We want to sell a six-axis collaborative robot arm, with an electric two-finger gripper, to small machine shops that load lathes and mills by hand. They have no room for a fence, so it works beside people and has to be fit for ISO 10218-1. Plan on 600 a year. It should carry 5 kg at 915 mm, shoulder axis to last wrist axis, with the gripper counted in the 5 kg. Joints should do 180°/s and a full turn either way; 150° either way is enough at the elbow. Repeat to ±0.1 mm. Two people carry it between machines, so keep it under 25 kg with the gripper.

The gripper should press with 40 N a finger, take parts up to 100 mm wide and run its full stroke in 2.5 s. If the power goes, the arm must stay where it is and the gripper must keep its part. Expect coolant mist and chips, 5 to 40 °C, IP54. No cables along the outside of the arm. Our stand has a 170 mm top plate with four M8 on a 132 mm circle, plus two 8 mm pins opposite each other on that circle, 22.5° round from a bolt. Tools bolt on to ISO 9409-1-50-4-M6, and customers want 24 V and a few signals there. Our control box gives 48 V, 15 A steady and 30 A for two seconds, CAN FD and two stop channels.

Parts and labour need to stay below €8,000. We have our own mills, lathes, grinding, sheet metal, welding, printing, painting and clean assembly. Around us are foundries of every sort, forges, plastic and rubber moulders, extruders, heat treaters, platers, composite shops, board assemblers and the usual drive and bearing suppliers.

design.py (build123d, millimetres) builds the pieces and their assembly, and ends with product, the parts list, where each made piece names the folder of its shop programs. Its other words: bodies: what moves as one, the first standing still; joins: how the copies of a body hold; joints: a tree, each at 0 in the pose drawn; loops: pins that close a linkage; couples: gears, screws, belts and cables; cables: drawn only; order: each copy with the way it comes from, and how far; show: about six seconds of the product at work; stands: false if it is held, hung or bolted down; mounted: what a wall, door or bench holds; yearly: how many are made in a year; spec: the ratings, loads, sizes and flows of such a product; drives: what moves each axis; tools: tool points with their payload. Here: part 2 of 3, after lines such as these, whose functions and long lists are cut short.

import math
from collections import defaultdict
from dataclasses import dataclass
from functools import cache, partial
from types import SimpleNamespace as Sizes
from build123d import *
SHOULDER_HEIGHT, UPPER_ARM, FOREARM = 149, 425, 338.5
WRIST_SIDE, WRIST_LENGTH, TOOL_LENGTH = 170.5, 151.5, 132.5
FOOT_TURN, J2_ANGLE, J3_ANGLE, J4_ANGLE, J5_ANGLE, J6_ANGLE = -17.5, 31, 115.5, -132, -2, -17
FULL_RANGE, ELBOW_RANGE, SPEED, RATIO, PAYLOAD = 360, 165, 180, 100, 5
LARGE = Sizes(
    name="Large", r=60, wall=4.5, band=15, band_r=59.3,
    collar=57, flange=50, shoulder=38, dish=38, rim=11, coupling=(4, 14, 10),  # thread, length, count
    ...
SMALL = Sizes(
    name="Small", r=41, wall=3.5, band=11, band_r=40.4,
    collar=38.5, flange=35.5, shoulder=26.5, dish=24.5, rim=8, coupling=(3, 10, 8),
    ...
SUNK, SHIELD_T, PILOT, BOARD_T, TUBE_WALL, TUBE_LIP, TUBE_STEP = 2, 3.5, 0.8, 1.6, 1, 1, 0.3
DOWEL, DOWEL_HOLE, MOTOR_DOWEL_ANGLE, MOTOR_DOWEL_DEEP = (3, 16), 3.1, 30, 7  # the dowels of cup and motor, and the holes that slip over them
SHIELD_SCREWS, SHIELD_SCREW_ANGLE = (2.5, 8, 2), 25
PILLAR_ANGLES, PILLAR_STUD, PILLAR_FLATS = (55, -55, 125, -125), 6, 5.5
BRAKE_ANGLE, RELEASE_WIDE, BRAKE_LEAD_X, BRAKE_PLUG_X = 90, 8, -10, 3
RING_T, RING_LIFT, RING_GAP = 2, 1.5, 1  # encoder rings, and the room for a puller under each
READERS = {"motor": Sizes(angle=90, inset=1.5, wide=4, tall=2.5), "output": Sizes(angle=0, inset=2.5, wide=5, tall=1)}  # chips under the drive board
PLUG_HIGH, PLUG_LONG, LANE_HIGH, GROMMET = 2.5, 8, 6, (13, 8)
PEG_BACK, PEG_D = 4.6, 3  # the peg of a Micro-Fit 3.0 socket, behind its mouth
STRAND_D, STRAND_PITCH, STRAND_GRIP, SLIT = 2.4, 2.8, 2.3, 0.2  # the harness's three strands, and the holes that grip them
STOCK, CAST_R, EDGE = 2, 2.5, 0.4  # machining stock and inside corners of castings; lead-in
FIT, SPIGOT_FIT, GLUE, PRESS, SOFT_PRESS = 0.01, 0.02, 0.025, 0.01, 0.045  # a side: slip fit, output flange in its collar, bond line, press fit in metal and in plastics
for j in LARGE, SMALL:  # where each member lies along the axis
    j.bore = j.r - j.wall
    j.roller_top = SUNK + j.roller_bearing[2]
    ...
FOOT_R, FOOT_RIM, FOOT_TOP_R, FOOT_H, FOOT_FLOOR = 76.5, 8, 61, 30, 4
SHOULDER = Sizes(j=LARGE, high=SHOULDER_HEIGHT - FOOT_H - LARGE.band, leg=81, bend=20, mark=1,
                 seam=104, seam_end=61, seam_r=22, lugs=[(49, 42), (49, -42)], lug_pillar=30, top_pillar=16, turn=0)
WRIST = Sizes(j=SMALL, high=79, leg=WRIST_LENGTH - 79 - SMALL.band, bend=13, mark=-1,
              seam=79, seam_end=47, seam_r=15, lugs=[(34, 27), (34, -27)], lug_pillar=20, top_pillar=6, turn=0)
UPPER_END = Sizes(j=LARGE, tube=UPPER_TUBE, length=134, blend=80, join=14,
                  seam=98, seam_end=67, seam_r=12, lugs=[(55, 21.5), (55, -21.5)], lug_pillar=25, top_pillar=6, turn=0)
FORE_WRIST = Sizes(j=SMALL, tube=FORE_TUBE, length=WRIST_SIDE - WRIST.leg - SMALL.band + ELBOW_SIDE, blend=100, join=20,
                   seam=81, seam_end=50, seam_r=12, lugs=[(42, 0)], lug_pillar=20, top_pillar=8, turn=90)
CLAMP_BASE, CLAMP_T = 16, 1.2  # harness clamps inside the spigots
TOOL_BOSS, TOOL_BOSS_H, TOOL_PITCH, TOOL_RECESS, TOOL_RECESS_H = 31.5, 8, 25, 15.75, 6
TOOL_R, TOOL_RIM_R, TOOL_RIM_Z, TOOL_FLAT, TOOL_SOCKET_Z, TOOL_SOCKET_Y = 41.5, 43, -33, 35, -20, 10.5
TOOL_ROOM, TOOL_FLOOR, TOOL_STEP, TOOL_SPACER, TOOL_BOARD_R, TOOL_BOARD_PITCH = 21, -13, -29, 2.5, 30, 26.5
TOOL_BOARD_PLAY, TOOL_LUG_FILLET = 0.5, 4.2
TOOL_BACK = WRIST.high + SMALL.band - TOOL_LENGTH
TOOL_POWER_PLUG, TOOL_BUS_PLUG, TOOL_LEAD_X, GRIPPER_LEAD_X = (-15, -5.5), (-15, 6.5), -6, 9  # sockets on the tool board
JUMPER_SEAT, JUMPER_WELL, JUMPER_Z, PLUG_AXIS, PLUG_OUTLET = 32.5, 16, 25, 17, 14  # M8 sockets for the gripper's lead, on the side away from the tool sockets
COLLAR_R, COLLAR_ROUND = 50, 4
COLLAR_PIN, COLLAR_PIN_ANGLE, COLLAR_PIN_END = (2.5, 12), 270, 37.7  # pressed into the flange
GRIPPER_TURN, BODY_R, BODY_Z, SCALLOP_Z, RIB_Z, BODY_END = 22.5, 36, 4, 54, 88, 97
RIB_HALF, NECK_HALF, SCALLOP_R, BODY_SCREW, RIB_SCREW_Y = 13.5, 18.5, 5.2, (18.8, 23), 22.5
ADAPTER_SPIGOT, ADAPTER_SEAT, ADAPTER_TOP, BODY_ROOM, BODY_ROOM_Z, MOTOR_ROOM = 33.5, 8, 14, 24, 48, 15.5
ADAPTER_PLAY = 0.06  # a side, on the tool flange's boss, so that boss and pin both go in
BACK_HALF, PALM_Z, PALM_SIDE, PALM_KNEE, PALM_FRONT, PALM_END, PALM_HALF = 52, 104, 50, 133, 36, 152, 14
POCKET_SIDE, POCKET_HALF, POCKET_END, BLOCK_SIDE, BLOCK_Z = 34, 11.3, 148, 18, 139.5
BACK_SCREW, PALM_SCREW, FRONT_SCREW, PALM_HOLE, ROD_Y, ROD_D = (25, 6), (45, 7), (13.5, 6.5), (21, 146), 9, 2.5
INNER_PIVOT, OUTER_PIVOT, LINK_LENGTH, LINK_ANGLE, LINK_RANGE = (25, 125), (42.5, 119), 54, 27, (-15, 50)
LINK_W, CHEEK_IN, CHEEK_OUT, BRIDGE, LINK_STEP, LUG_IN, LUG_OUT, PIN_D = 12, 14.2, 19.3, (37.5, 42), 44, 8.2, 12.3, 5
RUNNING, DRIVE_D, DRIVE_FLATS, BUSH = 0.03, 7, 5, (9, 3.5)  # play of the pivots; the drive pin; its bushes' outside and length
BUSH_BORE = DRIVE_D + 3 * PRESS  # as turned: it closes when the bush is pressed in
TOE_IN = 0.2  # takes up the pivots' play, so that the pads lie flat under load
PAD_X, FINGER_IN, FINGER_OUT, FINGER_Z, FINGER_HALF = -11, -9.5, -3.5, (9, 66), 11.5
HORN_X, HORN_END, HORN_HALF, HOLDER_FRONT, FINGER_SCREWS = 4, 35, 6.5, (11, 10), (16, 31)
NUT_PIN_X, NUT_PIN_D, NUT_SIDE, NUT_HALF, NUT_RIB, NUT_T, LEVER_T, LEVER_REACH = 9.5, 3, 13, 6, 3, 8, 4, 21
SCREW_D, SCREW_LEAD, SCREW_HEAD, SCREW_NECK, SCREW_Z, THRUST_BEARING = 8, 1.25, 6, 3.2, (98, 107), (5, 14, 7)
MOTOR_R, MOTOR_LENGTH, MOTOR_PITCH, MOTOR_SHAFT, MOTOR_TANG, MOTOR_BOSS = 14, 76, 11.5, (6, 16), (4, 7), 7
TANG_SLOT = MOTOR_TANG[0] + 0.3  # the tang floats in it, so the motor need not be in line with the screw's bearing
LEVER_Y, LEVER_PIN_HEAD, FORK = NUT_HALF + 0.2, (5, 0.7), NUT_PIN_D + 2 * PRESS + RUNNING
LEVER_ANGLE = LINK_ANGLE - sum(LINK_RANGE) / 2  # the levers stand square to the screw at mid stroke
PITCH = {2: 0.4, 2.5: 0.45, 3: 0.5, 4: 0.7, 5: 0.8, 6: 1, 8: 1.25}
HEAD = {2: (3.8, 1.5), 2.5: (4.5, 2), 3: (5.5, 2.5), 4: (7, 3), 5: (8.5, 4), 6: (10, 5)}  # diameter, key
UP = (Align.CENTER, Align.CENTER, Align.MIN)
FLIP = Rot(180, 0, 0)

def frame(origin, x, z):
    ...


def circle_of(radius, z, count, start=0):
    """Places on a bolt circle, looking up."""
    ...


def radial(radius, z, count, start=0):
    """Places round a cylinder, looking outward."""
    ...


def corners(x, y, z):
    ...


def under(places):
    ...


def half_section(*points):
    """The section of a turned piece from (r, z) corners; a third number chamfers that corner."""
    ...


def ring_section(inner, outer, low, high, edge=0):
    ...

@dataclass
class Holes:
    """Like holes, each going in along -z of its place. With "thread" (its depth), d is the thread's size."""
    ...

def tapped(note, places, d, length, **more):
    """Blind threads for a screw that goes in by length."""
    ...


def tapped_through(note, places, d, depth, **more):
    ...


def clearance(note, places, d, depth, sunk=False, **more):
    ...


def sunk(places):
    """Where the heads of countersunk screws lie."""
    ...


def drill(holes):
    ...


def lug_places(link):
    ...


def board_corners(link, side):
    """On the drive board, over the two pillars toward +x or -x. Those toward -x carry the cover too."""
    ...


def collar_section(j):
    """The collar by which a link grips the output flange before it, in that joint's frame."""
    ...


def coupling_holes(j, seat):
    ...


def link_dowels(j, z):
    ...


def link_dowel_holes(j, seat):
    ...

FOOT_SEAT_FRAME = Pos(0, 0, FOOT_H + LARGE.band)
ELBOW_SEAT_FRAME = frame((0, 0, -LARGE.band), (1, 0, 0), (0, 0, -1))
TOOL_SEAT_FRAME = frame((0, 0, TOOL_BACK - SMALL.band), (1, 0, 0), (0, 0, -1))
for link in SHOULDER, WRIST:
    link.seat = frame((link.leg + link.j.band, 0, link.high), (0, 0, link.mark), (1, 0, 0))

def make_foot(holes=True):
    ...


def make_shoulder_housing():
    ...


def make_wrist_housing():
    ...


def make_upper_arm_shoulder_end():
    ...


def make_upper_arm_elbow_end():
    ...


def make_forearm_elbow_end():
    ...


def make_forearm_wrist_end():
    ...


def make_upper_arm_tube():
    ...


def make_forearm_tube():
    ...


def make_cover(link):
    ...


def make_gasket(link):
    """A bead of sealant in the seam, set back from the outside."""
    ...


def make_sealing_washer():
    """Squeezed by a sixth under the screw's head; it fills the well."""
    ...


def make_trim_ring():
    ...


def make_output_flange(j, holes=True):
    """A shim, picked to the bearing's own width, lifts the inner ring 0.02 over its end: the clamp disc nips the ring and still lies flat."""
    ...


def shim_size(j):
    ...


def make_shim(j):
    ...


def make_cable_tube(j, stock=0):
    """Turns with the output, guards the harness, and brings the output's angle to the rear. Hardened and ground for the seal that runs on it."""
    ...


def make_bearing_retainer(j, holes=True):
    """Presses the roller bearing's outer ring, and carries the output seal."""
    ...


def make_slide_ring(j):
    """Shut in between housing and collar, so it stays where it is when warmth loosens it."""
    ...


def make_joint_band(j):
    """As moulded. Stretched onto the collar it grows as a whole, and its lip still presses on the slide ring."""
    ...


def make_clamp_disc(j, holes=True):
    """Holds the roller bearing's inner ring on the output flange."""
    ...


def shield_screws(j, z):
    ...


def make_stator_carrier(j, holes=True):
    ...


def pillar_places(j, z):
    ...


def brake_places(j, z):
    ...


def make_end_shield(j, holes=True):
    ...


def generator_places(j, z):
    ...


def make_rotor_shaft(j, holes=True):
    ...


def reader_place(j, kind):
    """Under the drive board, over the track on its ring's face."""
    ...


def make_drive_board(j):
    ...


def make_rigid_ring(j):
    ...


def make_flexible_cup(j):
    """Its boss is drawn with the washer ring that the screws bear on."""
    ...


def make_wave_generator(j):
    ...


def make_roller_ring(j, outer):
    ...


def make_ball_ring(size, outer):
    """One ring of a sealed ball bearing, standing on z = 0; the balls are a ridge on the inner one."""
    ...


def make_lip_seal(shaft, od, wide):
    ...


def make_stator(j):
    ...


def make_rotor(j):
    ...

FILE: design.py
def make_brake_body(j):
    """Magnet, armature and pressure plate, with the friction disc's room between the last two. A finger on the armature's lever opens it without power."""
    hole, disc, gap, reach = j.brake_seat + 2.8, j.brake_pitch - 2.6, j.brake_top - 4.2, j.board - 3
    with BuildPart() as brake:
        revolve(half_section((hole, j.brake_z), (j.brake, j.brake_z, 0.5), (j.brake, gap - 2.4), (j.brake - 0.6, gap - 2.2), (j.brake, gap - 2), (j.brake, j.brake_top, 0.5), (hole, j.brake_top),
                             (hole, gap + 2.6), (disc, gap + 2.6), (disc, gap), (hole, gap)), Axis.Z)
        with BuildSketch(Plane.XZ):  # the lever is drawn fast
            Polygon((1 - j.brake, gap - 2), (1 - j.brake, gap), (2 - reach, gap), (2 - reach, j.brake_top + 1), (-reach, j.brake_top + 1), (-reach, gap - 2), align=None)
        extrude(amount=RELEASE_WIDE / 2, both=True)
        drill([clearance("", brake_places(j, j.brake_top), j.brake_screws[0], j.brake_t)])
    return brake.part


def make_brake_disc(j):
    hub, gap = j.brake_seat + 2.3, j.brake_top - 4.2
    with BuildPart() as disc:
        revolve(half_section((0, j.brake_z + 3), (hub, j.brake_z + 3), (hub, gap + 0.1), (j.brake_pitch - 3, gap + 0.1), (j.brake_pitch - 3, gap + 2.5), (0, gap + 2.5)), Axis.Z)
        with BuildSketch(Plane.XY.offset(j.brake_z)):
            Circle(j.brake_seat)
            Rectangle(2 * j.brake, 2 * j.brake_flat + 0.06, mode=Mode.INTERSECT)
        extrude(amount=j.brake_t, mode=Mode.SUBTRACT)
    return disc.part


def make_encoder_ring(bore, r):
    with BuildPart() as ring:
        revolve(ring_section(bore, r, 0, RING_T, 0.1), Axis.Z)
    return ring.part


def make_encoder_reader(kind):
    with BuildPart() as reader:
        Box(READERS[kind].wide, READERS[kind].wide, READERS[kind].tall, align=UP)
    return reader.part


def strand_holes(reach):
    """Three holes along y that grip the strands, and a slit by which these are laid in."""
    with BuildSketch() as holes:
        with GridLocations(0, STRAND_PITCH, 1, 3):
            Circle(STRAND_GRIP / 2)
        with Locations((0, -STRAND_PITCH)):
            Rectangle(SLIT, reach + STRAND_PITCH, align=(Align.CENTER, Align.MIN))
    return holes.sketch


def make_cable_guard(j):
    bore = j.tube - TUBE_WALL
    with BuildPart() as guard:
        revolve(half_section((0, -6), (bore + 0.1, -6, 0.3), (bore + 0.1, 0), (j.tube + 0.8, 0), (j.tube + 0.8, 1, 0.3), (0, 1)), Axis.Z)
        extrude(strand_holes(j.tube + 1), 7, both=True, mode=Mode.SUBTRACT)
    return guard.part


def make_grommet():
    """Its head lies on z = 0; a bead holds it under the board."""
    long, wide = GROMMET
    with BuildPart() as grommet:
        for over, low, high in (2, 0, 1), (0.2, -BOARD_T, 0), (0.8, -BOARD_T - 0.8, -BOARD_T):
            with BuildSketch(Plane.XY.offset(low)):
                SlotOverall(long + over, wide + over, rotation=90)
            extrude(amount=high - low)
        extrude(strand_holes(long), 3, both=True, mode=Mode.SUBTRACT)
    return grommet.part


# ================================================================ standard parts
def make_screw(standard, d, length):
    head, key = HEAD[d]
    tip = [(d / 2, -length, 0.6 * PITCH[d]), (0, -length)]
    with BuildPart() as screw:
        if standard == "ISO10642":
            revolve(half_section((0, 0), (1.12 * d, 0), (d / 2, -0.62 * d), *tip), Axis.Z)
            top, key = 0, key - 0.5
        else:
            revolve(half_section((0, d), (head / 2, d, d / 10), (head / 2, 0), (d / 2, 0), *tip), Axis.Z)
            top = d
        with BuildSketch(Plane.XY.offset(top)):
            RegularPolygon(key / 2, 6, major_radius=False)
        extrude(amount=-0.5 * d, mode=Mode.SUBTRACT)
    return screw.part


def make_pillar(length):
    with BuildPart() as pillar:
        with BuildSketch():
            RegularPolygon(PILLAR_FLATS / 2, 6, major_radius=False)
        extrude(amount=length)
        revolve(half_section((0, 0), (1.5, 0), (1.5, -PILLAR_STUD, 0.3), (0, -PILLAR_STUD)), Axis.Z)
        with Locations((0, 0, length)):
            Hole(1.5, min(length - 1, 6.5))
    return pillar.part


def make_socket(thread, body, flats, tall, tail):
    """A circular panel socket that screws in from the front; its seat is z = 0."""
    with BuildPart() as socket:
        revolve(half_section((0, -tail), (thread / 2, -tail, 0.5), (thread / 2, 0), (body / 2, 0), (body / 2, tall, 0.5), (body / 2 - 1.2, tall), (body / 2 - 1.2, 4), (0, 4)), Axis.Z)
        with BuildSketch():
            RegularPolygon(flats / 2, 6, major_radius=False)
        extrude(amount=3.5)
        with Locations((0, 0, 3.5)):  # lock ring
            Cylinder(flats / 2, 0.5, align=UP)
    return socket.part


def make_socket_insert(body, tall, pins):
    with BuildPart() as insert:
        revolve(half_section((0, 4), (body / 2 - 1.2, 4), (body / 2 - 1.2, 5), (0.29 * body, 5), (0.29 * body, tall - 0.5, 0.3), (0, tall - 0.5)), Axis.Z)
        with Locations(*circle_of(body / 5, tall - 0.5, pins)):
            Hole(0.5, 4)
    return insert.part


def make_angled_plug():
    """Its nut is screwed onto an M8 socket whose seat is z = 0; the lead leaves along +x."""
    with BuildPart() as plug:
        revolve(half_section((0, 9), (4, 9), (4, 4.5), (5.2, 4.5, EDGE), (5.2, 12.5, EDGE), (4.4, 12.5), (4.4, PLUG_AXIS + 4.2, 1), (0, PLUG_AXIS + 4.2)), Axis.Z)
        with BuildSketch(Plane.YZ):
            with Locations((0, PLUG_AXIS)):
                Circle(3.2)
        extrude(amount=PLUG_OUTLET)
    return plug.part


def make_harness_clamp():
    """A base that is stuck down at z = 0, and a latched bridge that grips each of the three strands."""
    with BuildPart() as clamp:
        Box(CLAMP_BASE, CLAMP_BASE, CLAMP_T, align=UP)
        Box(CLAMP_BASE / 2, 3 * STRAND_PITCH + 2 * CLAMP_T, STRAND_D + 2 * CLAMP_T + 0.2, align=UP)
        with BuildSketch(Plane.YZ):
            with Locations((0, CLAMP_T + STRAND_D / 2 + 0.1)):
                with GridLocations(STRAND_PITCH, 0, 3, 1):
                    Circle(STRAND_GRIP / 2)
        extrude(amount=CLAMP_BASE / 2, both=True, mode=Mode.SUBTRACT)
    return clamp.part


def make_spacer():
    with BuildPart() as spacer:
        revolve(ring_section(1.35, 2.5, 0, TOOL_SPACER), Axis.Z)
    return spacer.part


# ================================================================ tool flange
def tool_socket_places():
    return [Pos(TOOL_FLAT, y, TOOL_SOCKET_Z) * Rot(0, 90, 0) for y in (TOOL_SOCKET_Y, -TOOL_SOCKET_Y)]


def tool_board_places(z):
    return under(circle_of(TOOL_BOARD_PITCH, z, 3))


def jumper_socket(z, turn=0):
    return radial(JUMPER_SEAT, z, 1, 180 + turn)


def jumper_holes(places, r, room):
    well = r - JUMPER_SEAT
    return [Holes("well of the gripper's socket", [p * Pos(0, 0, well) for p in places], JUMPER_WELL, well, flat=True),
            tapped_through("gripper's socket M8 x 1", places, 8, JUMPER_SEAT - room + 1, pitch=1)]


def collar_pin(r):
    return radial(r, (TOOL_BACK + TOOL_RIM_Z) / 2 - 0.5, 1, COLLAR_PIN_ANGLE)


def collar_holes():
    return [Holes("pin", collar_pin(COLLAR_R), COLLAR_PIN[0] + 0.2, COLLAR_R - TOOL_RIM_R + 0.2, through=True)]


def tool_flange_holes():
    return [Holes("tool threads M6", circle_of(TOOL_PITCH, 0, 4, 45), 6, 11.5, 9.5),
            Holes("pin hole 6 H7", [Pos(TOOL_PITCH, 0, 0)], 6, 7, ream=True),
            tapped_through("sockets M12 x 1", tool_socket_places(), 12, TOOL_FLAT - 12, pitch=1),
            Holes("collar's pin", collar_pin(TOOL_RIM_R), COLLAR_PIN[0] - 2 * PRESS, TOOL_RIM_R - COLLAR_PIN_END + 1, ream=True),
            link_dowel_holes(SMALL, TOOL_SEAT_FRAME), *jumper_holes(jumper_socket(TOOL_SOCKET_Z, GRIPPER_TURN), TOOL_R, TOOL_ROOM),
            tapped("board screws", tool_board_places(TOOL_STEP), 2.5, 6), coupling_holes(SMALL, TOOL_SEAT_FRAME)]


def tool_board_room(inset=0):
    """In the board's frame. Two lugs stand into it for the link's dowels, and let the board go in one way only."""
    with BuildSketch() as room:
        Circle(TOOL_BOARD_R + TOOL_BOARD_PLAY - inset)
        with Locations(*link_dowels(SMALL, 0)):
            Circle(SMALL.link_dowel_pitch - SMALL.shoulder + inset, mode=Mode.SUBTRACT)
        fillet([v for v in room.vertices() if abs(v.Y) > 1], TOOL_LUG_FILLET - inset)
    return room.sketch


def make_tool_flange(holes=True):
    with BuildPart() as flange:
        revolve(half_section((0, -TOOL_RECESS_H), (TOOL_RECESS, -TOOL_RECESS_H), (TOOL_RECESS, 0, 0.6), (TOOL_BOSS, 0, 0.6), (TOOL_BOSS, -TOOL_BOSS_H), (TOOL_R, -TOOL_BOSS_H, 0.8), (TOOL_R, TOOL_RIM_Z),
                             (TOOL_RIM_R, TOOL_RIM_Z, 0.5), (TOOL_RIM_R, TOOL_BACK, 0.5), (SMALL.shoulder, TOOL_BACK), (SMALL.shoulder, TOOL_STEP), (TOOL_ROOM, TOOL_STEP), (TOOL_ROOM, TOOL_FLOOR), (0, TOOL_FLOOR)), Axis.Z)
        revolve(collar_section(SMALL).moved(TOOL_SEAT_FRAME), Axis.Z)
        if holes:
            with Locations((TOOL_FLAT, 0, TOOL_RIM_Z)):  # the sockets' flat
                Box(TOOL_R, 2 * TOOL_R, -TOOL_RIM_Z, align=(Align.MIN, Align.CENTER, Align.MIN), mode=Mode.SUBTRACT)
            extrude(Pos(0, 0, TOOL_STEP) * FLIP * tool_board_room(), TOOL_STEP - TOOL_BACK, mode=Mode.SUBTRACT)
            drill(tool_flange_holes())
    return flange.part


def make_collar(holes=True):
    with BuildPart() as collar:
        revolve(half_section((TOOL_RIM_R - SOFT_PRESS, TOOL_BACK, EDGE), (COLLAR_R, TOOL_BACK, 0.8), (COLLAR_R, TOOL_RIM_Z), (TOOL_RIM_R - SOFT_PRESS, TOOL_RIM_Z)), Axis.Z)
        fillet(collar.edges().filter_by(GeomType.CIRCLE).group_by(Axis.Z)[-1].sort_by(SortBy.RADIUS)[-1], COLLAR_ROUND)
        if holes:
            drill(collar_holes())
    return collar.part


def tool_board_outline():
    with BuildSketch() as outline:
        add(tool_board_room(TOOL_BOARD_PLAY))
        with PolarLocations(TOOL_BOARD_PITCH, 3):
            Circle(1.35, mode=Mode.SUBTRACT)
        with Locations((TOOL_POWER_PLUG[0] - PEG_BACK, TOOL_POWER_PLUG[1])):
            Circle(PEG_D / 2, mode=Mode.SUBTRACT)
    return outline.sketch


def make_tool_board():
    with BuildPart() as board:
        extrude(tool_board_outline(), BOARD_T)
    return board.part


# ================================================================ gripper
def adapter_screws():
    return circle_of(TOOL_PITCH, ADAPTER_SEAT, 4, 45 - GRIPPER_TURN)


def adapter_holes():
    deep = ADAPTER_TOP - ADAPTER_SEAT
    return [Holes("counterbores", [p * Pos(0, 0, deep) for p in adapter_screws()], 11, deep, flat=True),
            clearance("tool screws", adapter_screws(), 6, ADAPTER_SEAT),
            tapped_through("body screws", corners(*BODY_SCREW, ADAPTER_TOP), 4, ADAPTER_TOP),
            Holes("pin", [Rot(0, 0, -GRIPPER_TURN) * Pos(TOOL_PITCH, 0, ADAPTER_TOP)], 5.98, ADAPTER_TOP, ream=True, through=True)]


def make_gripper_adapter(holes=True):
    with BuildPart() as adapter:
        revolve(half_section((TOOL_RECESS, 0), (TOOL_BOSS + ADAPTER_PLAY, 0), (TOOL_BOSS + ADAPTER_PLAY, 0.5 - TOOL_BOSS_H, EDGE), (BODY_R, 0.5 - TOOL_BOSS_H, EDGE), (BODY_R, BODY_Z, 0.5),
                             (ADAPTER_SPIGOT - 0.03, BODY_Z), (ADAPTER_SPIGOT - 0.03, ADAPTER_TOP, EDGE), (TOOL_RECESS, ADAPTER_TOP)), Axis.Z)
        if holes:
            drill(adapter_holes())
    return adapter.part


def motor_screws(z):
    return circle_of(MOTOR_PITCH, z, 4, 45)


def rib_screws():
    return [Pos(0, y, RIB_Z - 2.5) for y in (RIB_SCREW_Y, -RIB_SCREW_Y)]


def gripper_body_holes():
    return [clearance("body screws", corners(*BODY_SCREW, SCALLOP_Z), 4, SCALLOP_Z - ADAPTER_TOP),
            Holes("counterbores", motor_screws(BODY_END), 6, 4, flat=True),
            clearance("motor screws", motor_screws(BODY_END - 4), 3, BODY_END - 4 - RIB_Z),
            tapped("back plate screws", corners(*BACK_SCREW, BODY_END), 4, 7),
            Holes("seats of the rib screws", [p * Pos(0, 0, 2.5) for p in rib_screws()], 6.5, 2.5, flat=True),
            tapped("threads for a sensor bracket", rib_screws(), 2.5, 5), *jumper_holes(jumper_socket(JUMPER_Z), BODY_R, BODY_ROOM)]


def make_gripper_body(holes=True):
    with BuildPart() as body:
        revolve(half_section((ADAPTER_SPIGOT, BODY_Z, 0.3), (BODY_R, BODY_Z, 0.5), (BODY_R, BODY_END), (MOTOR_BOSS + FIT, BODY_END), (MOTOR_BOSS + FIT, RIB_Z), (MOTOR_ROOM, RIB_Z), (MOTOR_ROOM, BODY_ROOM_Z),
                             (BODY_ROOM, BODY_ROOM_Z), (BODY_ROOM, ADAPTER_TOP + 0.2), (ADAPTER_SPIGOT, ADAPTER_TOP + 0.2)), Axis.Z)
        if holes:
            with BuildSketch(Plane.XY.offset(SCALLOP_Z)):  # scallops for the screws, which leave a rib above and below
                with Locations(*corners(RIB_HALF + BODY_R / 2, NECK_HALF + BODY_R / 2, 0)):
                    RectangleRounded(BODY_R, BODY_R, SCALLOP_R)
            extrude(amount=BODY_END, mode=Mode.SUBTRACT)
            with Locations((0, NECK_HALF + BODY_R / 2, RIB_Z), (0, -NECK_HALF - BODY_R / 2, RIB_Z)):
                Box(2 * BODY_R, BODY_R, BODY_END, align=UP, mode=Mode.SUBTRACT)
            drill(gripper_body_holes())
    return body.part


def rod_places(z):
    return [Pos(0, y, z) for y in (ROD_Y, -ROD_Y)]


def back_plate_holes():
    thick = PALM_Z - BODY_END
    return [clearance("screws into the body", corners(*BACK_SCREW, PALM_Z), 4, thick, sunk=True),
            clearance("screws into the palm", corners(*PALM_SCREW, PALM_Z), 3, thick),
            Holes("lead screw's head", [Pos(0, 0, PALM_Z)], 2 * SCREW_HEAD + 1.5, thick, through=True),
            Holes("guide rods", rod_places(PALM_Z), ROD_D + 0.02, thick, ream=True, through=True)]


def make_back_plate():
    with BuildPart() as plate:
        with BuildSketch(Plane.XY.offset(BODY_END)):
            RectangleRounded(2 * BACK_HALF, 2 * NECK_HALF, 2)
        extrude(amount=PALM_Z - BODY_END)
        drill(back_plate_holes())
    return plate.part


def from_above(x, z, y):
    """A place on a face that looks along +y."""
    return Pos(x, y, z) * Rot(-90, 0, 0)


def palm_holes():
    inner, outer = ([from_above(side * x, z, PALM_HALF) for side in (1, -1)] for x, z in (INNER_PIVOT, OUTER_PIVOT))
    wall = PALM_END - POCKET_END
    return [Holes("seats of the bushes", inner, BUSH[0], 2 * PALM_HALF, ream=True, through=True),
            Holes("pivots", outer, PIN_D + 2 * PRESS + RUNNING, 2 * PALM_HALF, ream=True, through=True),
            tapped_through("threads for sensors", [from_above(side * PALM_HOLE[0], PALM_HOLE[1] - 1, PALM_HALF) for side in (1, -1)], 3, PALM_HALF - POCKET_HALF),
            Holes("counterbores", corners(*FRONT_SCREW, PALM_END), 5, 2.5, flat=True),
            clearance("bearing block screws", corners(*FRONT_SCREW, PALM_END - 2.5), 2.5, wall - 2.5),
            Holes("end screw", [Pos(0, 0, PALM_END)], 11, wall, through=True),
            Holes("guide rods", rod_places(PALM_END), ROD_D - 0.02, wall, ream=True, through=True),
            tapped("back plate screws", under(corners(*PALM_SCREW, PALM_Z)), 3, 5)]


def make_palm(holes=True):
    with BuildPart() as palm:
        with BuildSketch(Plane.XZ):
            Polygon((-PALM_SIDE, PALM_Z), (PALM_SIDE, PALM_Z), (PALM_SIDE, PALM_KNEE), (PALM_FRONT, PALM_END), (-PALM_FRONT, PALM_END), (-PALM_SIDE, PALM_KNEE), align=None)
        extrude(amount=PALM_HALF, both=True)
        if holes:
            with BuildSketch(Plane.XY.offset(PALM_Z)):
                RectangleRounded(2 * POCKET_SIDE, 2 * POCKET_HALF, 5.5)
            extrude(amount=POCKET_END - PALM_Z, mode=Mode.SUBTRACT)
            chamfer(palm.faces().sort_by(Axis.Z)[0].inner_wires()[0].edges(), 2 * EDGE)
            drill(palm_holes())
    return palm.part


def make_pivot_bush():
    with BuildPart() as bush:
        revolve(half_section((BUSH_BORE / 2, 0), (BUSH[0] / 2 + 1.5 * PRESS, 0), (BUSH[0] / 2 + 1.5 * PRESS, BUSH[1], 0.3), (BUSH_BORE / 2, BUSH[1], 0.3)), Axis.Z)
    return bush.part


def bearing_block_holes():
    thick = POCKET_END - BLOCK_Z
    return [Holes("bearing seat", [Pos(0, 0, POCKET_END)], THRUST_BEARING[1], THRUST_BEARING[2], flat=True, ream=True),
            Holes("shoulder", [Pos(0, 0, POCKET_END - THRUST_BEARING[2])], THRUST_BEARING[1] - 2, thick - THRUST_BEARING[2], through=True),
            tapped_through("block screws", corners(*FRONT_SCREW, POCKET_END), 2.5, thick),
            Holes("guide rods", rod_places(POCKET_END), ROD_D + 0.1, thick, through=True)]


def make_bearing_block():
    with BuildPart() as block:
        with BuildSketch(Plane.XY.offset(BLOCK_Z)):
            RectangleRounded(2 * BLOCK_SIDE, 2 * POCKET_HALF - 0.2, 2)
        extrude(amount=POCKET_END - BLOCK_Z)
        drill(bearing_block_holes())
    return block.part


def make_lead_screw(slot=True):
    """A slot in its head takes the motor's tang. Its far end is clamped in the bearing against a plain neck. Greased, its thread still locks itself."""
    journal, (low, high), seat = THRUST_BEARING[0] / 2, SCREW_Z, POCKET_END - THRUST_BEARING[2]
    with BuildPart() as screw:
        revolve(half_section((0, low), (SCREW_HEAD, low, EDGE), (SCREW_HEAD, high, EDGE), (SCREW_D / 2, high), (SCREW_D / 2, BLOCK_Z, 0.6), (SCREW_NECK, BLOCK_Z), (SCREW_NECK, seat),
                             (journal, seat), (journal, POCKET_END - 0.1, 0.3), (0, POCKET_END - 0.1)), Axis.Z)
        drill([tapped("end screw", [Pos(0, 0, POCKET_END - 0.1)], 3, 6)])
        if slot:
            with Locations((0, 0, low)):
                Box(TANG_SLOT, 4 * SCREW_HEAD, RIB_Z + MOTOR_SHAFT[1] + 0.5 - low, align=UP, mode=Mode.SUBTRACT)
    return screw.part


def nut_holes():
    return [tapped_through("lead screw", [Pos(0, 0, NUT_T / 2)], SCREW_D, NUT_T),
            Holes("guide rods", rod_places(NUT_T / 2), ROD_D + 0.08, NUT_T, ream=True, through=True),
            Holes("lever pins", [from_above(x, 0, NUT_HALF) for x in (NUT_PIN_X, -NUT_PIN_X)], NUT_PIN_D, 2 * NUT_HALF, ream=True, through=True)]


def make_drive_nut(holes=True):
    with BuildPart() as nut:
        with BuildSketch() as outline:
            Rectangle(2 * NUT_SIDE, 2 * NUT_HALF)
            Rectangle(2 * NUT_RIB, 2 * POCKET_HALF - 0.4)
            fillet([v for v in outline.vertices() if abs(abs(v.X) - NUT_RIB) < 0.01 and abs(v.Y) < NUT_HALF + 0.01], 1.5)
        extrude(amount=NUT_T / 2, both=True)
        if holes:
            drill(nut_holes())
    return nut.part


def lever_outline():
    """About its pivot, with the fork toward -x."""
    with BuildSketch() as outline:
        SlotCenterPoint((-LEVER_REACH / 2 + 2, 0), (0, 0), 8)
        Circle(6)
        with Locations((-LEVER_REACH, 0)):
            SlotOverall(2 * (LEVER_REACH - INNER_PIVOT[0] + NUT_PIN_X + 2), FORK, mode=Mode.SUBTRACT)
        with Locations((-LEVER_REACH, 0)):
            Rectangle(1.6, 10, mode=Mode.SUBTRACT)
    return outline.sketch


def drive_section(inset=0):
    """The drive pin's section, with its flats toward +x and -x; inset, the eyes that it is pressed into."""
    with BuildSketch() as section:
        Circle((DRIVE_D - RUNNING) / 2 - inset)
        Rectangle(DRIVE_FLATS - 2 * inset, DRIVE_D, mode=Mode.INTERSECT)
    return section.sketch


def make_lever():
    with BuildPart() as lever:
        extrude(lever_outline(), LEVER_T)
        extrude(drive_section(PRESS), LEVER_T, mode=Mode.SUBTRACT)
    return lever.part


def make_lever_pin(stock=0):
    """Its head bears on z = 0, and keeps the lever on the nut."""
    r, (head, thick), length = NUT_PIN_D / 2 + PRESS + stock, LEVER_PIN_HEAD, LEVER_T + 8
    with BuildPart() as pin:
        revolve(half_section((0, -thick), (head / 2, -thick), (head / 2, 0), (r, 0), (r, length, EDGE), (0, length)), Axis.Z)
    return pin.part


def link_holes(driven=False):
    """The driven link's base pivot is then broached to the drive pin's section."""
    base = [from_above(0, 0, CHEEK_OUT)]
    return [Holes("base pivot", base, DRIVE_FLATS - 0.2 if driven else PIN_D, 2 * CHEEK_OUT, ream=not driven, through=True),
            Holes("finger pivot", [from_above(0, LINK_LENGTH, LUG_OUT)], PIN_D, 2 * LUG_OUT, ream=True, through=True)]


def driven_eye():
    """In the link's frame, turned as the lever lies."""
    return Rot(0, LEVER_ANGLE - LINK_ANGLE, 0) * from_above(0, 0, 0) * drive_section(PRESS)


def make_finger_link(holes=True, driven=False):
    """A fork over the palm, a bridge, and a narrower fork over the finger holder."""
    end, half = LINK_LENGTH + LINK_W / 2, LINK_W / 2
    side = [(0, BRIDGE[0]), (CHEEK_IN, BRIDGE[0]), (CHEEK_IN, -half), (CHEEK_OUT, -half), (CHEEK_OUT, LINK_STEP), (LUG_OUT, LINK_STEP), (LUG_OUT, end), (LUG_IN, end), (LUG_IN, BRIDGE[1]), (0, BRIDGE[1])]
    with BuildPart() as link:
        with BuildSketch(Plane.YZ) as profile:
            Polygon(*side[1:-1], *[(-y, z) for y, z in side[-2:0:-1]], align=None)
            fillet([v for v in profile.vertices() if BRIDGE[0] - 1 < v.Y < LINK_STEP + 1], 2.2)
        extrude(amount=half, both=True)
        if holes:
            with BuildSketch(Plane.XZ):
                SlotCenterPoint((0, LINK_LENGTH / 2), (0, 0), LINK_W)
            extrude(amount=CHEEK_OUT, both=True, mode=Mode.INTERSECT)
            drill(link_holes(driven))
            if driven:
                extrude(driven_eye(), CHEEK_OUT, both=True, mode=Mode.SUBTRACT)
    return link.part


PIVOT_STEP = Vector(OUTER_PIVOT) - Vector(INNER_PIVOT)


def finger_screws(x):
    return [Pos(x, 0, z) * Rot(0, 90, 0) for z in FINGER_SCREWS]


def finger_pin(x):
    return [Pos(x, 0, sum(FINGER_SCREWS) / 2) * Rot(0, 90, 0)]


def holder_holes():
    thick = HORN_X - FINGER_OUT
    pivots = [Rot(0, TOE_IN, 0) * from_above(x, z, LUG_IN - 0.2) for x, z in ((0, 0), (PIVOT_STEP.X, PIVOT_STEP.Y))]
    return [Holes("pivots", pivots, PIN_D + 2 * PRESS + RUNNING, 2 * LUG_IN, ream=True, through=True),
            Holes("counterbores", finger_screws(HORN_X), 8, 4, flat=True),
            clearance("finger screws", finger_screws(HORN_X - 4), 4, thick - 4),
            Holes("finger pin", finger_pin(HORN_X), 2.98, thick, ream=True, through=True)]

def make_finger_holder(holes=True):
    """About its inner pivot: a tongue between the links' forks, a block, and a horn for the finger."""
    ahead = Vector(-PIVOT_STEP.Y, PIVOT_STEP.X).normalized() * (LINK_W / 2 + 0.5)
    slope, tip = PIVOT_STEP.Y / PIVOT_STEP.X, PIVOT_STEP + ahead
    block = [(FINGER_OUT, ahead.Y + (FINGER_OUT - ahead.X) * slope), (tip.X, tip.Y), HOLDER_FRONT, (FINGER_OUT, HOLDER_FRONT[1])]
    with BuildPart() as holder:
        with BuildSketch(Plane.XZ):
            SlotCenterPoint(PIVOT_STEP / 2, (0, 0), LINK_W - 1)
            Polygon((FINGER_OUT, 0), (PIVOT_STEP.X, PIVOT_STEP.Y), *block[1:], align=None)
        extrude(amount=LUG_IN - 0.2, both=True)
        with BuildSketch(Plane.XZ):
            Polygon(*block, align=None)
        extrude(amount=LUG_OUT, both=True)
        with BuildSketch(Plane.XZ) as horn:
            Polygon((FINGER_OUT, 5), (HOLDER_FRONT[0], 5), HOLDER_FRONT, (HORN_X, HOLDER_FRONT[1]), (HORN_X, HORN_END + 2), (FINGER_OUT, HORN_END + 2), align=None)
            fillet(horn.vertices().sort_by_distance((HORN_X, HOLDER_FRONT[1], 0))[0], 3.2)
        extrude(amount=HORN_HALF, both=True)
        if holes:
            drill(holder_holes())
    return holder.part


def finger_outline(inset=0):
    with BuildSketch() as outline:
        with Locations((0, sum(FINGER_Z) / 2)):
            RectangleRounded(2 * (FINGER_HALF - inset), FINGER_Z[1] - FINGER_Z[0] - 2 * inset, 3 - inset)
    return outline.sketch


def finger_holes():
    thick = FINGER_OUT - FINGER_IN
    return [tapped_through("finger screws", [Pos(0, z, thick) for z in FINGER_SCREWS], 4, thick),
            Holes("finger pin", [Pos(0, sum(FINGER_SCREWS) / 2, thick)], 3.02, thick, ream=True, through=True)]


def make_finger():
    with BuildPart() as finger:
        extrude(finger_outline(), FINGER_OUT - FINGER_IN)
        drill(finger_holes())
    return finger.part


def make_finger_pad():
    with BuildPart() as pad:
        extrude(finger_outline(0.3), FINGER_IN - PAD_X)
    return pad.part


def make_pivot_pin(grip, d=PIN_D + 2 * PRESS):
    """The head bears on z = 0, and a clip sits past the grip."""
    r, tip = d / 2, min(d, PIN_D + 2 * PRESS) / 2
    with BuildPart() as pin:
        revolve(half_section((0, -1.5), (4.2, -1.5), (4.2, 0), (r, 0), (r, grip, EDGE) if r > tip else (r, grip), (2, grip), (2, grip + 0.75), (tip, grip + 0.75), (tip, grip + 2.2, EDGE), (0, grip + 2.2)), Axis.Z)
    return pin.part


def make_drive_pin():
    """Two flats carry the torque from the lever into both cheeks of the link."""
    with BuildPart() as pin:
        add(make_pivot_pin(2 * CHEEK_OUT, DRIVE_D - RUNNING))
        with Locations(*circle_of(DRIVE_FLATS / 2 + 1, 0, 2)):
            Box(2, DRIVE_D, 2 * CHEEK_OUT + 3, align=UP, mode=Mode.SUBTRACT)
    return pin.part


def make_clip():
    with BuildPart() as clip:
        with BuildSketch():
            Circle(4.5)
            Circle(2, mode=Mode.SUBTRACT)
            with Locations((3, 0)):
                Rectangle(6, 3.3, mode=Mode.SUBTRACT)
        extrude(amount=0.7)
    return clip.part


def make_dowel(d, length):
    with BuildPart() as dowel:
        revolve(half_section((0, 0), (d / 2, 0, d / 10), (d / 2, length, d / 10), (0, length)), Axis.Z)
    return dowel.part


def make_end_screw():
    with BuildPart() as screw:
        revolve(half_section((0, 3), (4.5, 3, 0.5), (4.5, 0), (1.5, 0), (1.5, -6, 0.3), (0, -6)), Axis.Z)
        with Locations((0, 0, 3)):
            Box(1, 10, 2.6, mode=Mode.SUBTRACT)
    return screw.part


def make_gear_motor():
    gear, can = RIB_Z - 24, RIB_Z - MOTOR_LENGTH + 14
    with BuildPart() as motor:
        revolve(half_section((0, RIB_Z - MOTOR_LENGTH), (MOTOR_R - 2, RIB_Z - MOTOR_LENGTH, 0.8), (MOTOR_R - 2, can), (MOTOR_R - 0.2, can), (MOTOR_R - 0.2, gear), (MOTOR_R, gear), (MOTOR_R, RIB_Z, 0.5),
                             (MOTOR_BOSS, RIB_Z), (MOTOR_BOSS, RIB_Z + 2, 0.3), (MOTOR_SHAFT[0] / 2 + 0.05, RIB_Z + 2), (MOTOR_SHAFT[0] / 2 + 0.05, RIB_Z - 8), (0, RIB_Z - 8)), Axis.Z)
        with Locations(*motor_screws(RIB_Z)):
            Hole(1.5, 6)
    return motor.part


def make_gear_motor_shaft():
    r, end = MOTOR_SHAFT[0] / 2, RIB_Z + MOTOR_SHAFT[1]
    with BuildPart() as shaft:
        revolve(half_section((0, RIB_Z - 7.9), (r, RIB_Z - 7.9), (r, end, EDGE), (0, end)), Axis.Z)
        with Locations(*circle_of(MOTOR_TANG[0] / 2 + 1, end - MOTOR_TANG[1], 2)):
            Box(2, 2 * r, MOTOR_TANG[1], align=UP, mode=Mode.SUBTRACT)
    return shaft.part


# ================================================================ the chain of axes
UPPER_ARM_AT = Pos(0, 0, SHOULDER_HEIGHT) * Rot(J2_ANGLE, 0, 0)
FOREARM_AT = UPPER_ARM_AT * Pos(0, 0, UPPER_ARM) * Rot(J3_ANGLE, 0, 0)
WRIST_1_AT = FOREARM_AT * Pos(-WRIST_SIDE, 0, FOREARM) * Rot(J4_ANGLE, 0, 0)
WRIST_2_AT = WRIST_1_AT * Pos(0, 0, WRIST_LENGTH) * Rot(0, 0, J5_ANGLE)
TOOL = WRIST_2_AT * Pos(0, -TOOL_LENGTH, 0) * Rot(90, 0, 0) * Rot(0, 0, J6_ANGLE)
GRIPPER, FOOT = TOOL * Rot(0, 0, GRIPPER_TURN), Rot(0, 0, FOOT_TURN)
X, Y, Z = Vector(1, 0, 0), Vector(0, 1, 0), Vector(0, 0, 1)
UPPER_FACE, WRIST_FACE = SHOULDER.leg + LARGE.band, WRIST_SIDE - WRIST.leg - SMALL.band
SHOULDER_AT = frame((0, 0, FOOT_H + LARGE.band), -X, Z)
UPPER_LOW, UPPER_HIGH = UPPER_ARM_AT * frame((-UPPER_FACE, 0, 0), Z, -X), UPPER_ARM_AT * frame((-UPPER_FACE, 0, UPPER_ARM), -Z, -X)
ELBOW_END, WRIST_END = FOREARM_AT * frame((-SHOULDER.leg, 0, 0), Z, X), FOREARM_AT * frame((-WRIST_FACE, 0, FOREARM), -Z, X)
WRIST_1, WRIST_2 = WRIST_1_AT * frame((0, 0, WRIST.high), X, -Z), WRIST_2_AT * frame((0, -WRIST.high, 0), -Z, Y)


def axis(name, link, housing, body, at, driven, seat, sense, angle, reach=FULL_RANGE):
    """A joint: its drive lies in "housing" at "at"; its output flange is fast to the body "driven" at "seat"."""
    return Sizes(name=name, link=link, j=link.j, housing=housing, body=body, frame=at, module=at * Rot(0, 0, link.turn), driven=driven, seat=seat,
                 rotor=f"{name} rotor", sense=sense, range=[-reach - angle, reach - angle])


AXES = [axis("J1", SHOULDER, "Shoulder housing", "shoulder", SHOULDER_AT, "foot", FOOT * FOOT_SEAT_FRAME, 1, -FOOT_TURN),
        axis("J2", UPPER_END, "Upper arm shoulder end", "upper arm", UPPER_LOW, "shoulder", SHOULDER_AT * SHOULDER.seat, -1, J2_ANGLE),
        axis("J3", UPPER_END, "Upper arm elbow end", "upper arm", UPPER_HIGH, "forearm", ELBOW_END * ELBOW_SEAT_FRAME, -1, J3_ANGLE, ELBOW_RANGE),
        axis("J4", FORE_WRIST, "Forearm wrist end", "forearm", WRIST_END, "wrist 1", WRIST_1 * WRIST.seat, 1, J4_ANGLE),
        axis("J5", WRIST, "Wrist housing", "wrist 1", WRIST_1, "wrist 2", WRIST_2 * WRIST.seat, -1, J5_ANGLE),
        axis("J6", WRIST, "Wrist housing", "wrist 2", WRIST_2, "tool", TOOL * TOOL_SEAT_FRAME, -1, J6_ANGLE)]
J1, J2, J3, J4, J5, J6 = AXES
LINKS = ["foot", "shoulder", "upper arm", "forearm", "wrist 1", "wrist 2", "tool"]

# ================================================================ the pieces
GREY, ORANGE, DARK, BRIGHT, BLACK = "#38332f paint", "#ff7a10 paint", "#303032 anodised aluminium", "stainless steel", "blackened steel"
CASTING, BAR = "aluminium A356", "aluminium 6061-T6"
PIECES, MAKERS, PLACES, BODIES, JOINS, ORDER = {}, {}, defaultdict(list), {name: [] for name in LINKS}, [], []
WHERE = {}


def made(name, maker, material, finish, folder=None, **more):
    MAKERS[name], PIECES[name] = maker, {"folder": folder or name.lower().replace(" ", "_"), "material": material, "finish": finish, **more}


def bought(name, maker, what, finish, material=None, grams=None, **more):
    MAKERS[name] = maker
    PIECES[name] = {"bought": what, "finish": finish, **({"material": material, "grams": grams} if material else {}), **more}


def thread(male, d, start, end, pitch=None):
    return {"male": male, "d": d, "pitch": pitch or PITCH[d], "from": list(start), "to": list(end)}


def ball_bearing(name, number, size, grams, kind="ball", clearance=""):
    for ring in "outer", "inner":
        bought(f"{name} {ring} ring", partial(make_ball_ring, size, ring == "outer"), f"sealed {kind} bearing {number}-2RS{clearance} {size[0]} x {size[1]} x {size[2]}", "steel", "bearing steel 100Cr6", grams / 2)


made("Foot", make_foot, CASTING, GREY)
made("Shoulder housing", make_shoulder_housing, CASTING, GREY)
made("Upper arm shoulder end", make_upper_arm_shoulder_end, CASTING, GREY)
made("Upper arm elbow end", make_upper_arm_elbow_end, CASTING, GREY)
made("Forearm elbow end", make_forearm_elbow_end, CASTING, ORANGE)
made("Forearm wrist end", make_forearm_wrist_end, CASTING, ORANGE)
made("Wrist housing", make_wrist_housing, CASTING, ORANGE)
made("Upper arm tube", make_upper_arm_tube, "aluminium 6063-T6", GREY)
made("Forearm tube", make_forearm_tube, "aluminium 6063-T6", ORANGE)
for link, name, colour in (SHOULDER, "Shoulder", GREY), (UPPER_END, "Upper arm", GREY), (FORE_WRIST, "Forearm", ORANGE), (WRIST, "Wrist", ORANGE):
    link.name = name
    made(f"{name} cover", partial(make_cover, link), "ABS", colour)
    bought(f"{name} cover seal", partial(make_gasket, link), "silicone sealant, formed in place", "dark grey rubber", "silicone", 1)
bought("Sealing washer", make_sealing_washer, "sealing washer NBR 2.8 x 6.3 x 0.6", "black rubber", "rubber NBR", 0.02)
bought("Harness clamp", make_harness_clamp, f"self-adhesive clamp for three {STRAND_D} mm leads", "white plastic", "PA6", 0.6)
bought("Cable grommet", make_grommet, "slit rubber grommet for three {} mm leads, for a {} x {} slot".format(STRAND_D, *GROMMET), "black rubber", "rubber NBR", 0.4)
made("Trim ring", make_trim_ring, "aluminium 5052-H32", ORANGE)
made("Tool flange", make_tool_flange, BAR, "aluminium")
made("Collar", make_collar, "acetal (POM)", "white plastic")
bought("Board spacer", make_spacer, f"nylon spacer 2.7 x 5 x {TOOL_SPACER}", "white plastic", "PA6", 0.04)
made("Tool board", make_tool_board, "FR4", "green")
for name, size, pitch, pins, what in (("Tool socket", (12, 12, 14, 14, 8), 1, 8, "M12 panel socket, 8 poles 30 V 2 A, IP67"),
                                      ("Gripper socket", (8, 8, 10, 9, 6), 1, 4, "M8 panel socket, 4 poles 30 V 3 A, IP67"),
                                      ("Base inlet", (16, 16, 19, 13, 8), 1.5, 8, "M16 hybrid panel plug, 2 poles 63 V 20 A, earth and 5 signal poles, IP67")):
    ends = [-size[4]] + [size[3]] * (name == "Gripper socket")
    bought(name, partial(make_socket, *size), what, "nickel", "brass C360", size[0], threads=[thread(True, size[0], (0, 0, 4 * (z > 0)), (0, 0, z), pitch) for z in ends])
    bought(f"{name} insert", partial(make_socket_insert, size[1], size[3], pins), what, "black plastic", "PA6", 1 if pins == 8 else 0.2)
bought("Gripper plug", make_angled_plug, "angled M8 plug of a moulded jumper, 4 poles 30 V 3 A, IP67", "black plastic", "TPU", 5, threads=[thread(False, 8, (0, 0, 4.5), (0, 0, 9), 1)])

for j, balls, small_balls in (LARGE, 6707, 6703), (SMALL, 6705, 6701):
    n, g = j.name, j.grams
    made(f"{n} output flange", partial(make_output_flange, j), "aluminium 7075-T6", "aluminium")
    made(f"{n} cable tube", partial(make_cable_tube, j), "stainless steel 420", BRIGHT)
    made(f"{n} bearing retainer", partial(make_bearing_retainer, j), BAR, "aluminium")
    made(f"{n} slide ring", partial(make_slide_ring, j), "PTFE", "white plastic")
    made(f"{n} joint band", partial(make_joint_band, j), "rubber NBR", "black rubber")
    made(f"{n} clamp disc", partial(make_clamp_disc, j), "alloy steel 42CrMo4", BLACK)
    made(f"{n} stator carrier", partial(make_stator_carrier, j), BAR, "aluminium")
    made(f"{n} end shield", partial(make_end_shield, j), BAR, "aluminium")
    made(f"{n} rotor shaft", partial(make_rotor_shaft, j), "aluminium 7075-T6", "aluminium")
    made(f"{n} drive board", partial(make_drive_board, j), "FR4", "green")
    # Gear sets are ordered with a hollow wave generator and a boss that is bored and dowelled; size 25 in its high-torque form. "Rated" is within their largest average torque.
    gear = f"strain wave reducer, hollow cup set size {j.gear}, {RATIO}:1, {j.peak} N m peak"
    bought(f"{n} rigid ring", partial(make_rigid_ring, j), gear, "steel", "ductile iron", g["spline"])
    bought(f"{n} flexible cup", partial(make_flexible_cup, j), gear, "steel", "alloy steel 42CrMo4", g["cup"])
    bought(f"{n} wave generator", partial(make_wave_generator, j), gear, "steel", "bearing steel 100Cr6", g["generator"])
    # Motors give 0.13 and 0.09 N m/A, so 41 and 29 V at 3000 rpm. Through a gear of 70% they give 168 and 35 N m all day.
    motor = f"frameless torque motor {2 * j.spline:g} x {j.stack}, bore {2 * j.rotor_bore:g}, {j.torque} N m, 48 V {j.amps} A"
    bought(f"{n} stator", partial(make_stator, j), motor, "copper", "laminated silicon steel", g["stator"])
    bought(f"{n} rotor", partial(make_rotor, j), motor, "nickel", "steel ring with neodymium magnets", g["rotor"])
    brake = f"flat hollow spring-applied brake {2 * j.brake:g} x {j.brake_t} with hand release, 48 V 5 W, {j.holding} N m"
    bought(f"{n} brake", partial(make_brake_body, j), brake, BLACK, "mild steel S235", g["brake"])
    bought(f"{n} brake disc", partial(make_brake_disc, j), brake, "steel", "mild steel S235", g["disc"])
    for ring in "outer", "inner":
        bought(f"{n} roller bearing {ring} ring", partial(make_roller_ring, j, ring == "outer"), "crossed roller bearing {} x {} x {}".format(*j.roller_bearing), "steel", "bearing steel 100Cr6", g[ring])
    ball_bearing(f"{n} rotor bearing", balls, j.ball_bearing, g["ball"], clearance="/C4")  # the aluminium shaft widens their inner rings as it warms
    ball_bearing(f"{n} tube bearing", small_balls, j.tube_bearing, g["tube"])
    for name, size in ("output seal", j.seal), ("tube seal", (*j.tube_bearing[:2], 3)):
        bought(f"{n} {name}", partial(make_lip_seal, *size), "shaft seal NBR {} x {} x {}".format(*size), "black rubber", "rubber NBR", round(size[1] / 12))
    bought(f"{n} shim", partial(make_shim, j), "shim ring {} x {} x {}, in steps of 0.01".format(*shim_size(j)), "steel", "spring steel", round(j.seal[0] / 55, 1))
    # The motor's encoder is optical, so that only the output's ring has a field.
    for name, bore, r, kind, chip, finish in (("motor", j.ring_seat, j.motor_ring, "optical", "incremental", BRIGHT), ("output", j.tube - TUBE_STEP, j.output_ring, "magnetic", "absolute 19 bit", "dark grey plastic")):
        bought(f"{n} {name} encoder ring", partial(make_encoder_ring, bore, r), f"{kind} encoder ring {2 * r:g} mm, read on its face, {chip}", finish, "stainless steel 430", g["ring"])
        bought(f"{n} {name} encoder reader", partial(make_encoder_reader, name), f"{kind} encoder chip 3.3 V, {chip}", "black plastic", "PA6", 0.1)
    bought(f"{n} cable guard", partial(make_cable_guard, j), f"slit rubber bush for three {STRAND_D} mm leads, for a {2 * (j.tube - TUBE_WALL):g} mm bore", "black rubber", "rubber NBR", 1)

LEAD_THREAD = ((0, 0, SCREW_Z[1] + 2), (0, 0, BLOCK_Z))
made("Gripper adapter", make_gripper_adapter, BAR, DARK)
made("Gripper body", make_gripper_body, BAR, DARK)
made("Back plate", make_back_plate, BAR, DARK)
made("Palm", make_palm, BAR, DARK)
made("Bearing block", make_bearing_block, BAR, "aluminium")
made("Pivot bush", make_pivot_bush, "phosphor bronze", "bronze")
made("Lead screw", make_lead_screw, "alloy steel 42CrMo4", BLACK, threads=[thread(True, SCREW_D, *LEAD_THREAD)])
made("Drive nut", make_drive_nut, "phosphor bronze", "bronze", threads=[thread(False, SCREW_D, (0, 0, -NUT_T / 2), (0, 0, NUT_T / 2))])
made("Lever", make_lever, "alloy steel 42CrMo4", BLACK)
made("Lever pin", make_lever_pin, "alloy steel 42CrMo4", "steel")
made("Outer finger link", make_finger_link, BAR, DARK)
made("Inner finger link", partial(make_finger_link, driven=True), BAR, DARK)
made("Finger holder", make_finger_holder, BAR, DARK)
made("Finger", make_finger, BAR, DARK)
made("Finger pad", make_finger_pad, "rubber NBR", "black rubber")
made("Drive pin", make_drive_pin, "alloy steel 42CrMo4", "nickel")
made("Long pivot pin", partial(make_pivot_pin, 2 * CHEEK_OUT), "stainless steel 303", BRIGHT)
made("Short pivot pin", partial(make_pivot_pin, 2 * LUG_OUT), "stainless steel 303", BRIGHT)
GEAR_MOTOR = "planetary gear motor 28 mm with encoder and RS-485 drive, 24 V 1.2 A, 0.3 N m at 500 rpm"
bought("Gear motor", make_gear_motor, GEAR_MOTOR, "steel", "mild steel S235", 170, threads=[thread(False, 3, p.position, p.position - 6 * Z) for p in motor_screws(RIB_Z)])
bought("Gear motor shaft", make_gear_motor_shaft, GEAR_MOTOR, "steel", "steel C45", 5)
ball_bearing("Screw bearing", "30/5", THRUST_BEARING, 6, "double-row angular contact ball")
bought("End screw", make_end_screw, "slotted screw with a large head DIN 921 M3x6", BLACK, "mild steel S235", 2, threads=[thread(True, 3, (0, 0, 0), (0, 0, -6))])
bought("Clip", make_clip, "DIN6799 4", BRIGHT)
ROD_LENGTH = PALM_END - BODY_END
for name, d, length in ("Tool pin", 6, 12), ("Finger pin", 3, 12), ("Collar pin", *COLLAR_PIN):
    bought(name, partial(make_dowel, d, length), f"ISO2338 {d}x{length}", BRIGHT)
for name, (d, length) in ("Cup dowel", DOWEL), ("Motor dowel", DOWEL), ("Large link dowel", LARGE.link_dowel), ("Small link dowel", SMALL.link_dowel):
    bought(name, partial(make_dowel, d, length), f"hardened dowel pin {d} m6 x {length}, steel, ISO 8734", "steel", "bearing steel 100Cr6", round(0.0062 * d * d * length, 1))
bought("Guide rod", partial(make_dowel, ROD_D, ROD_LENGTH), f"ground steel shaft {ROD_D} h6 x {ROD_LENGTH}", BRIGHT, "hardened shaft steel", 2)


# ================================================================ where each copy lies, what joins it, and the order of assembly
def point(place, x=0, y=0, z=0):
    return (place * Pos(x, y, z)).position


def along(place, direction=Z):
    return point(place, *direction) - place.position


def listed(vector):
    return [round(c, 5) for c in vector]


def put(name, body, base, places=(Location(),)):
    """Copies of a piece on a body; gives their names."""
    names = []
    for place in places:
        PLACES[name].append(base * place)
        names.append(f"{name}-{len(PLACES[name])}")
        WHERE[names[-1]] = base * place
    BODIES.setdefault(body, []).extend(names)
    return names


def join(how, these, to):
    JOINS.extend([name, to[0], how] for name in these)
    return these


def step(names, way=None, travel=0):
    return [{"put": names, **({"from": listed(way), "travel": travel} if travel else {})}]


def group(name, *steps):
    ORDER.append({"group": name, "steps": sum(steps, [])})
    return [f"@{name}"]


def driven_in(names, travel):
    """Screws and pillars go in along their own axes; those that are parallel, in one step."""
    ways = defaultdict(list)
    for name in names:
        ways[tuple(round(c, 4) + 0.0 for c in along(WHERE[name]))].append(name)
    return [step(same, along(WHERE[same[0]]), travel)[0] for same in ways.values()]


def screws(d, length, body, base, places, kind="Socket", finish=BLACK):
    """Black socket screws are class 12.9. The covers' screws are locked by their rubber washers; all others by thread locker, which also seals them."""
    countersunk = "ountersunk" in kind
    name, standard = f"{kind} screw M{d}x{length}", "ISO10642" if countersunk else "ISO4762"
    bought(name, partial(make_screw, standard, d, length), f"{standard} M{d}x{length}", finish)
    return driven_in(put(name, body, base, sunk(places) if countersunk else places), length + 25)


def pillars(length, body, base, places):
    name = f"Pillar {length}"
    bought(name, partial(make_pillar, length), f"brass hexagon standoff M3 x {length}, male {PILLAR_STUD}", "nickel", "brass C360", round(0.22 * length, 1),
           threads=[thread(True, 3, (0, 0, 0), (0, 0, -PILLAR_STUD)), thread(False, 3, (0, 0, length), (0, 0, max(1.5, length - 6)))])
    return driven_in(put(name, body, base, places), 20)


def socket(name, body, base, places):
    steps = []
    for place in places:
        shell = put(name, body, base, [place])
        steps += step(shell + join("press", put(f"{name} insert", body, base, [place]), shell), along(base * place), 30)
    return steps


def build_motor(a):
    """Stator, rotor and bearings are built aside, between carrier and end shield, with the wave generator in front of the carrier."""
    j, n, at, rear = a.j, a.j.name, a.module, along(a.frame)
    carrier, shield, shaft = put(f"{n} stator carrier", a.body, at), put(f"{n} end shield", a.body, at), put(f"{n} rotor shaft", a.rotor, at)
    a.motor = join("glue", put(f"{n} stator", a.body, at), carrier) + join("glue", put(f"{n} rotor", a.rotor, at), shaft)
    front, back = [put(f"{n} rotor bearing outer ring", a.body, at, [Pos(0, 0, z)]) + join("press", put(f"{n} rotor bearing inner ring", a.rotor, at, [Pos(0, 0, z)]), shaft)
                   for z in (j.front_bearing, j.rear_bearing)]
    join("glue", front[:1], carrier)  # the front bearing locates the shaft; the rear one floats
    a.shaft, a.generator = shaft, put(f"{n} wave generator", a.rotor, at)
    rotor = group(f"{a.name} rotor set", step(shaft), step(a.motor[1:], rear, 60), step(front, -rear, 25), step(back, rear, 45))
    return group(f"{a.name} motor", step(carrier), step(a.motor[:1], rear, 35), step(rotor, rear, 50), step(shield, rear, 40),
                 screws(*SHIELD_SCREWS[:2], a.body, at, shield_screws(j, j.brake_z)), step(a.generator, -rear, 25), screws(*j.generator_screws[:2], a.rotor, at, generator_places(j, j.hub)))


def build_rear(a, tube):
    """Brake, encoder rings and drive board, stacked on the end shield. The leads of motor and brake are plugged in from the side, under the board's rim."""
    j, n, at, rear = a.j, a.j.name, a.module, along(a.frame)
    bearing, board = [Pos(0, 0, j.shaft_end - j.tube_bearing[2])], put(f"{n} drive board", a.body, at, [Pos(0, 0, j.board_z)])
    readers = [put(f"{n} {kind} encoder reader", a.body, at, [reader_place(j, kind)])[0] for kind in READERS]
    board = group(f"{a.name} board", step(board), step(join("solder", readers, board), -rear, 10),
                  step(join("press", put("Cable grommet", a.body, at, [Pos(0, 0, j.board_top)]), board), rear, 10))
    steps = step(put(f"{n} brake", a.body, at) + put(f"{n} brake disc", a.rotor, at), rear, 60)
    steps += screws(*j.brake_screws[:2], a.body, at, brake_places(j, j.brake_top))
    steps += step(join("press", put(f"{n} tube seal", a.rotor, at, [bearing[0] * FLIP]), a.shaft), rear, 30)
    steps += step(join("glue", put(f"{n} tube bearing outer ring", a.rotor, at, bearing), a.shaft) + put(f"{n} tube bearing inner ring", a.driven, a.seat, bearing), rear, 30)
    steps += step(join("glue", put(f"{n} motor encoder ring", a.rotor, at, [Pos(0, 0, j.ring_z)]), a.shaft), rear, 30)
    steps += step(join("press", put(f"{n} output encoder ring", a.driven, a.seat, [Pos(0, 0, j.tube_step)]), tube), rear, 30)
    steps += pillars(j.pillar, a.body, at, pillar_places(j, j.brake_z))
    steps += step(board, rear, 50)
    steps += screws(3, 6, a.body, a.frame, board_corners(a.link, 1))
    steps += pillars(a.link.top_pillar, a.body, a.frame, board_corners(a.link, -1))
    return steps + pillars(a.link.lug_pillar, a.body, a.frame, lug_places(a.link))
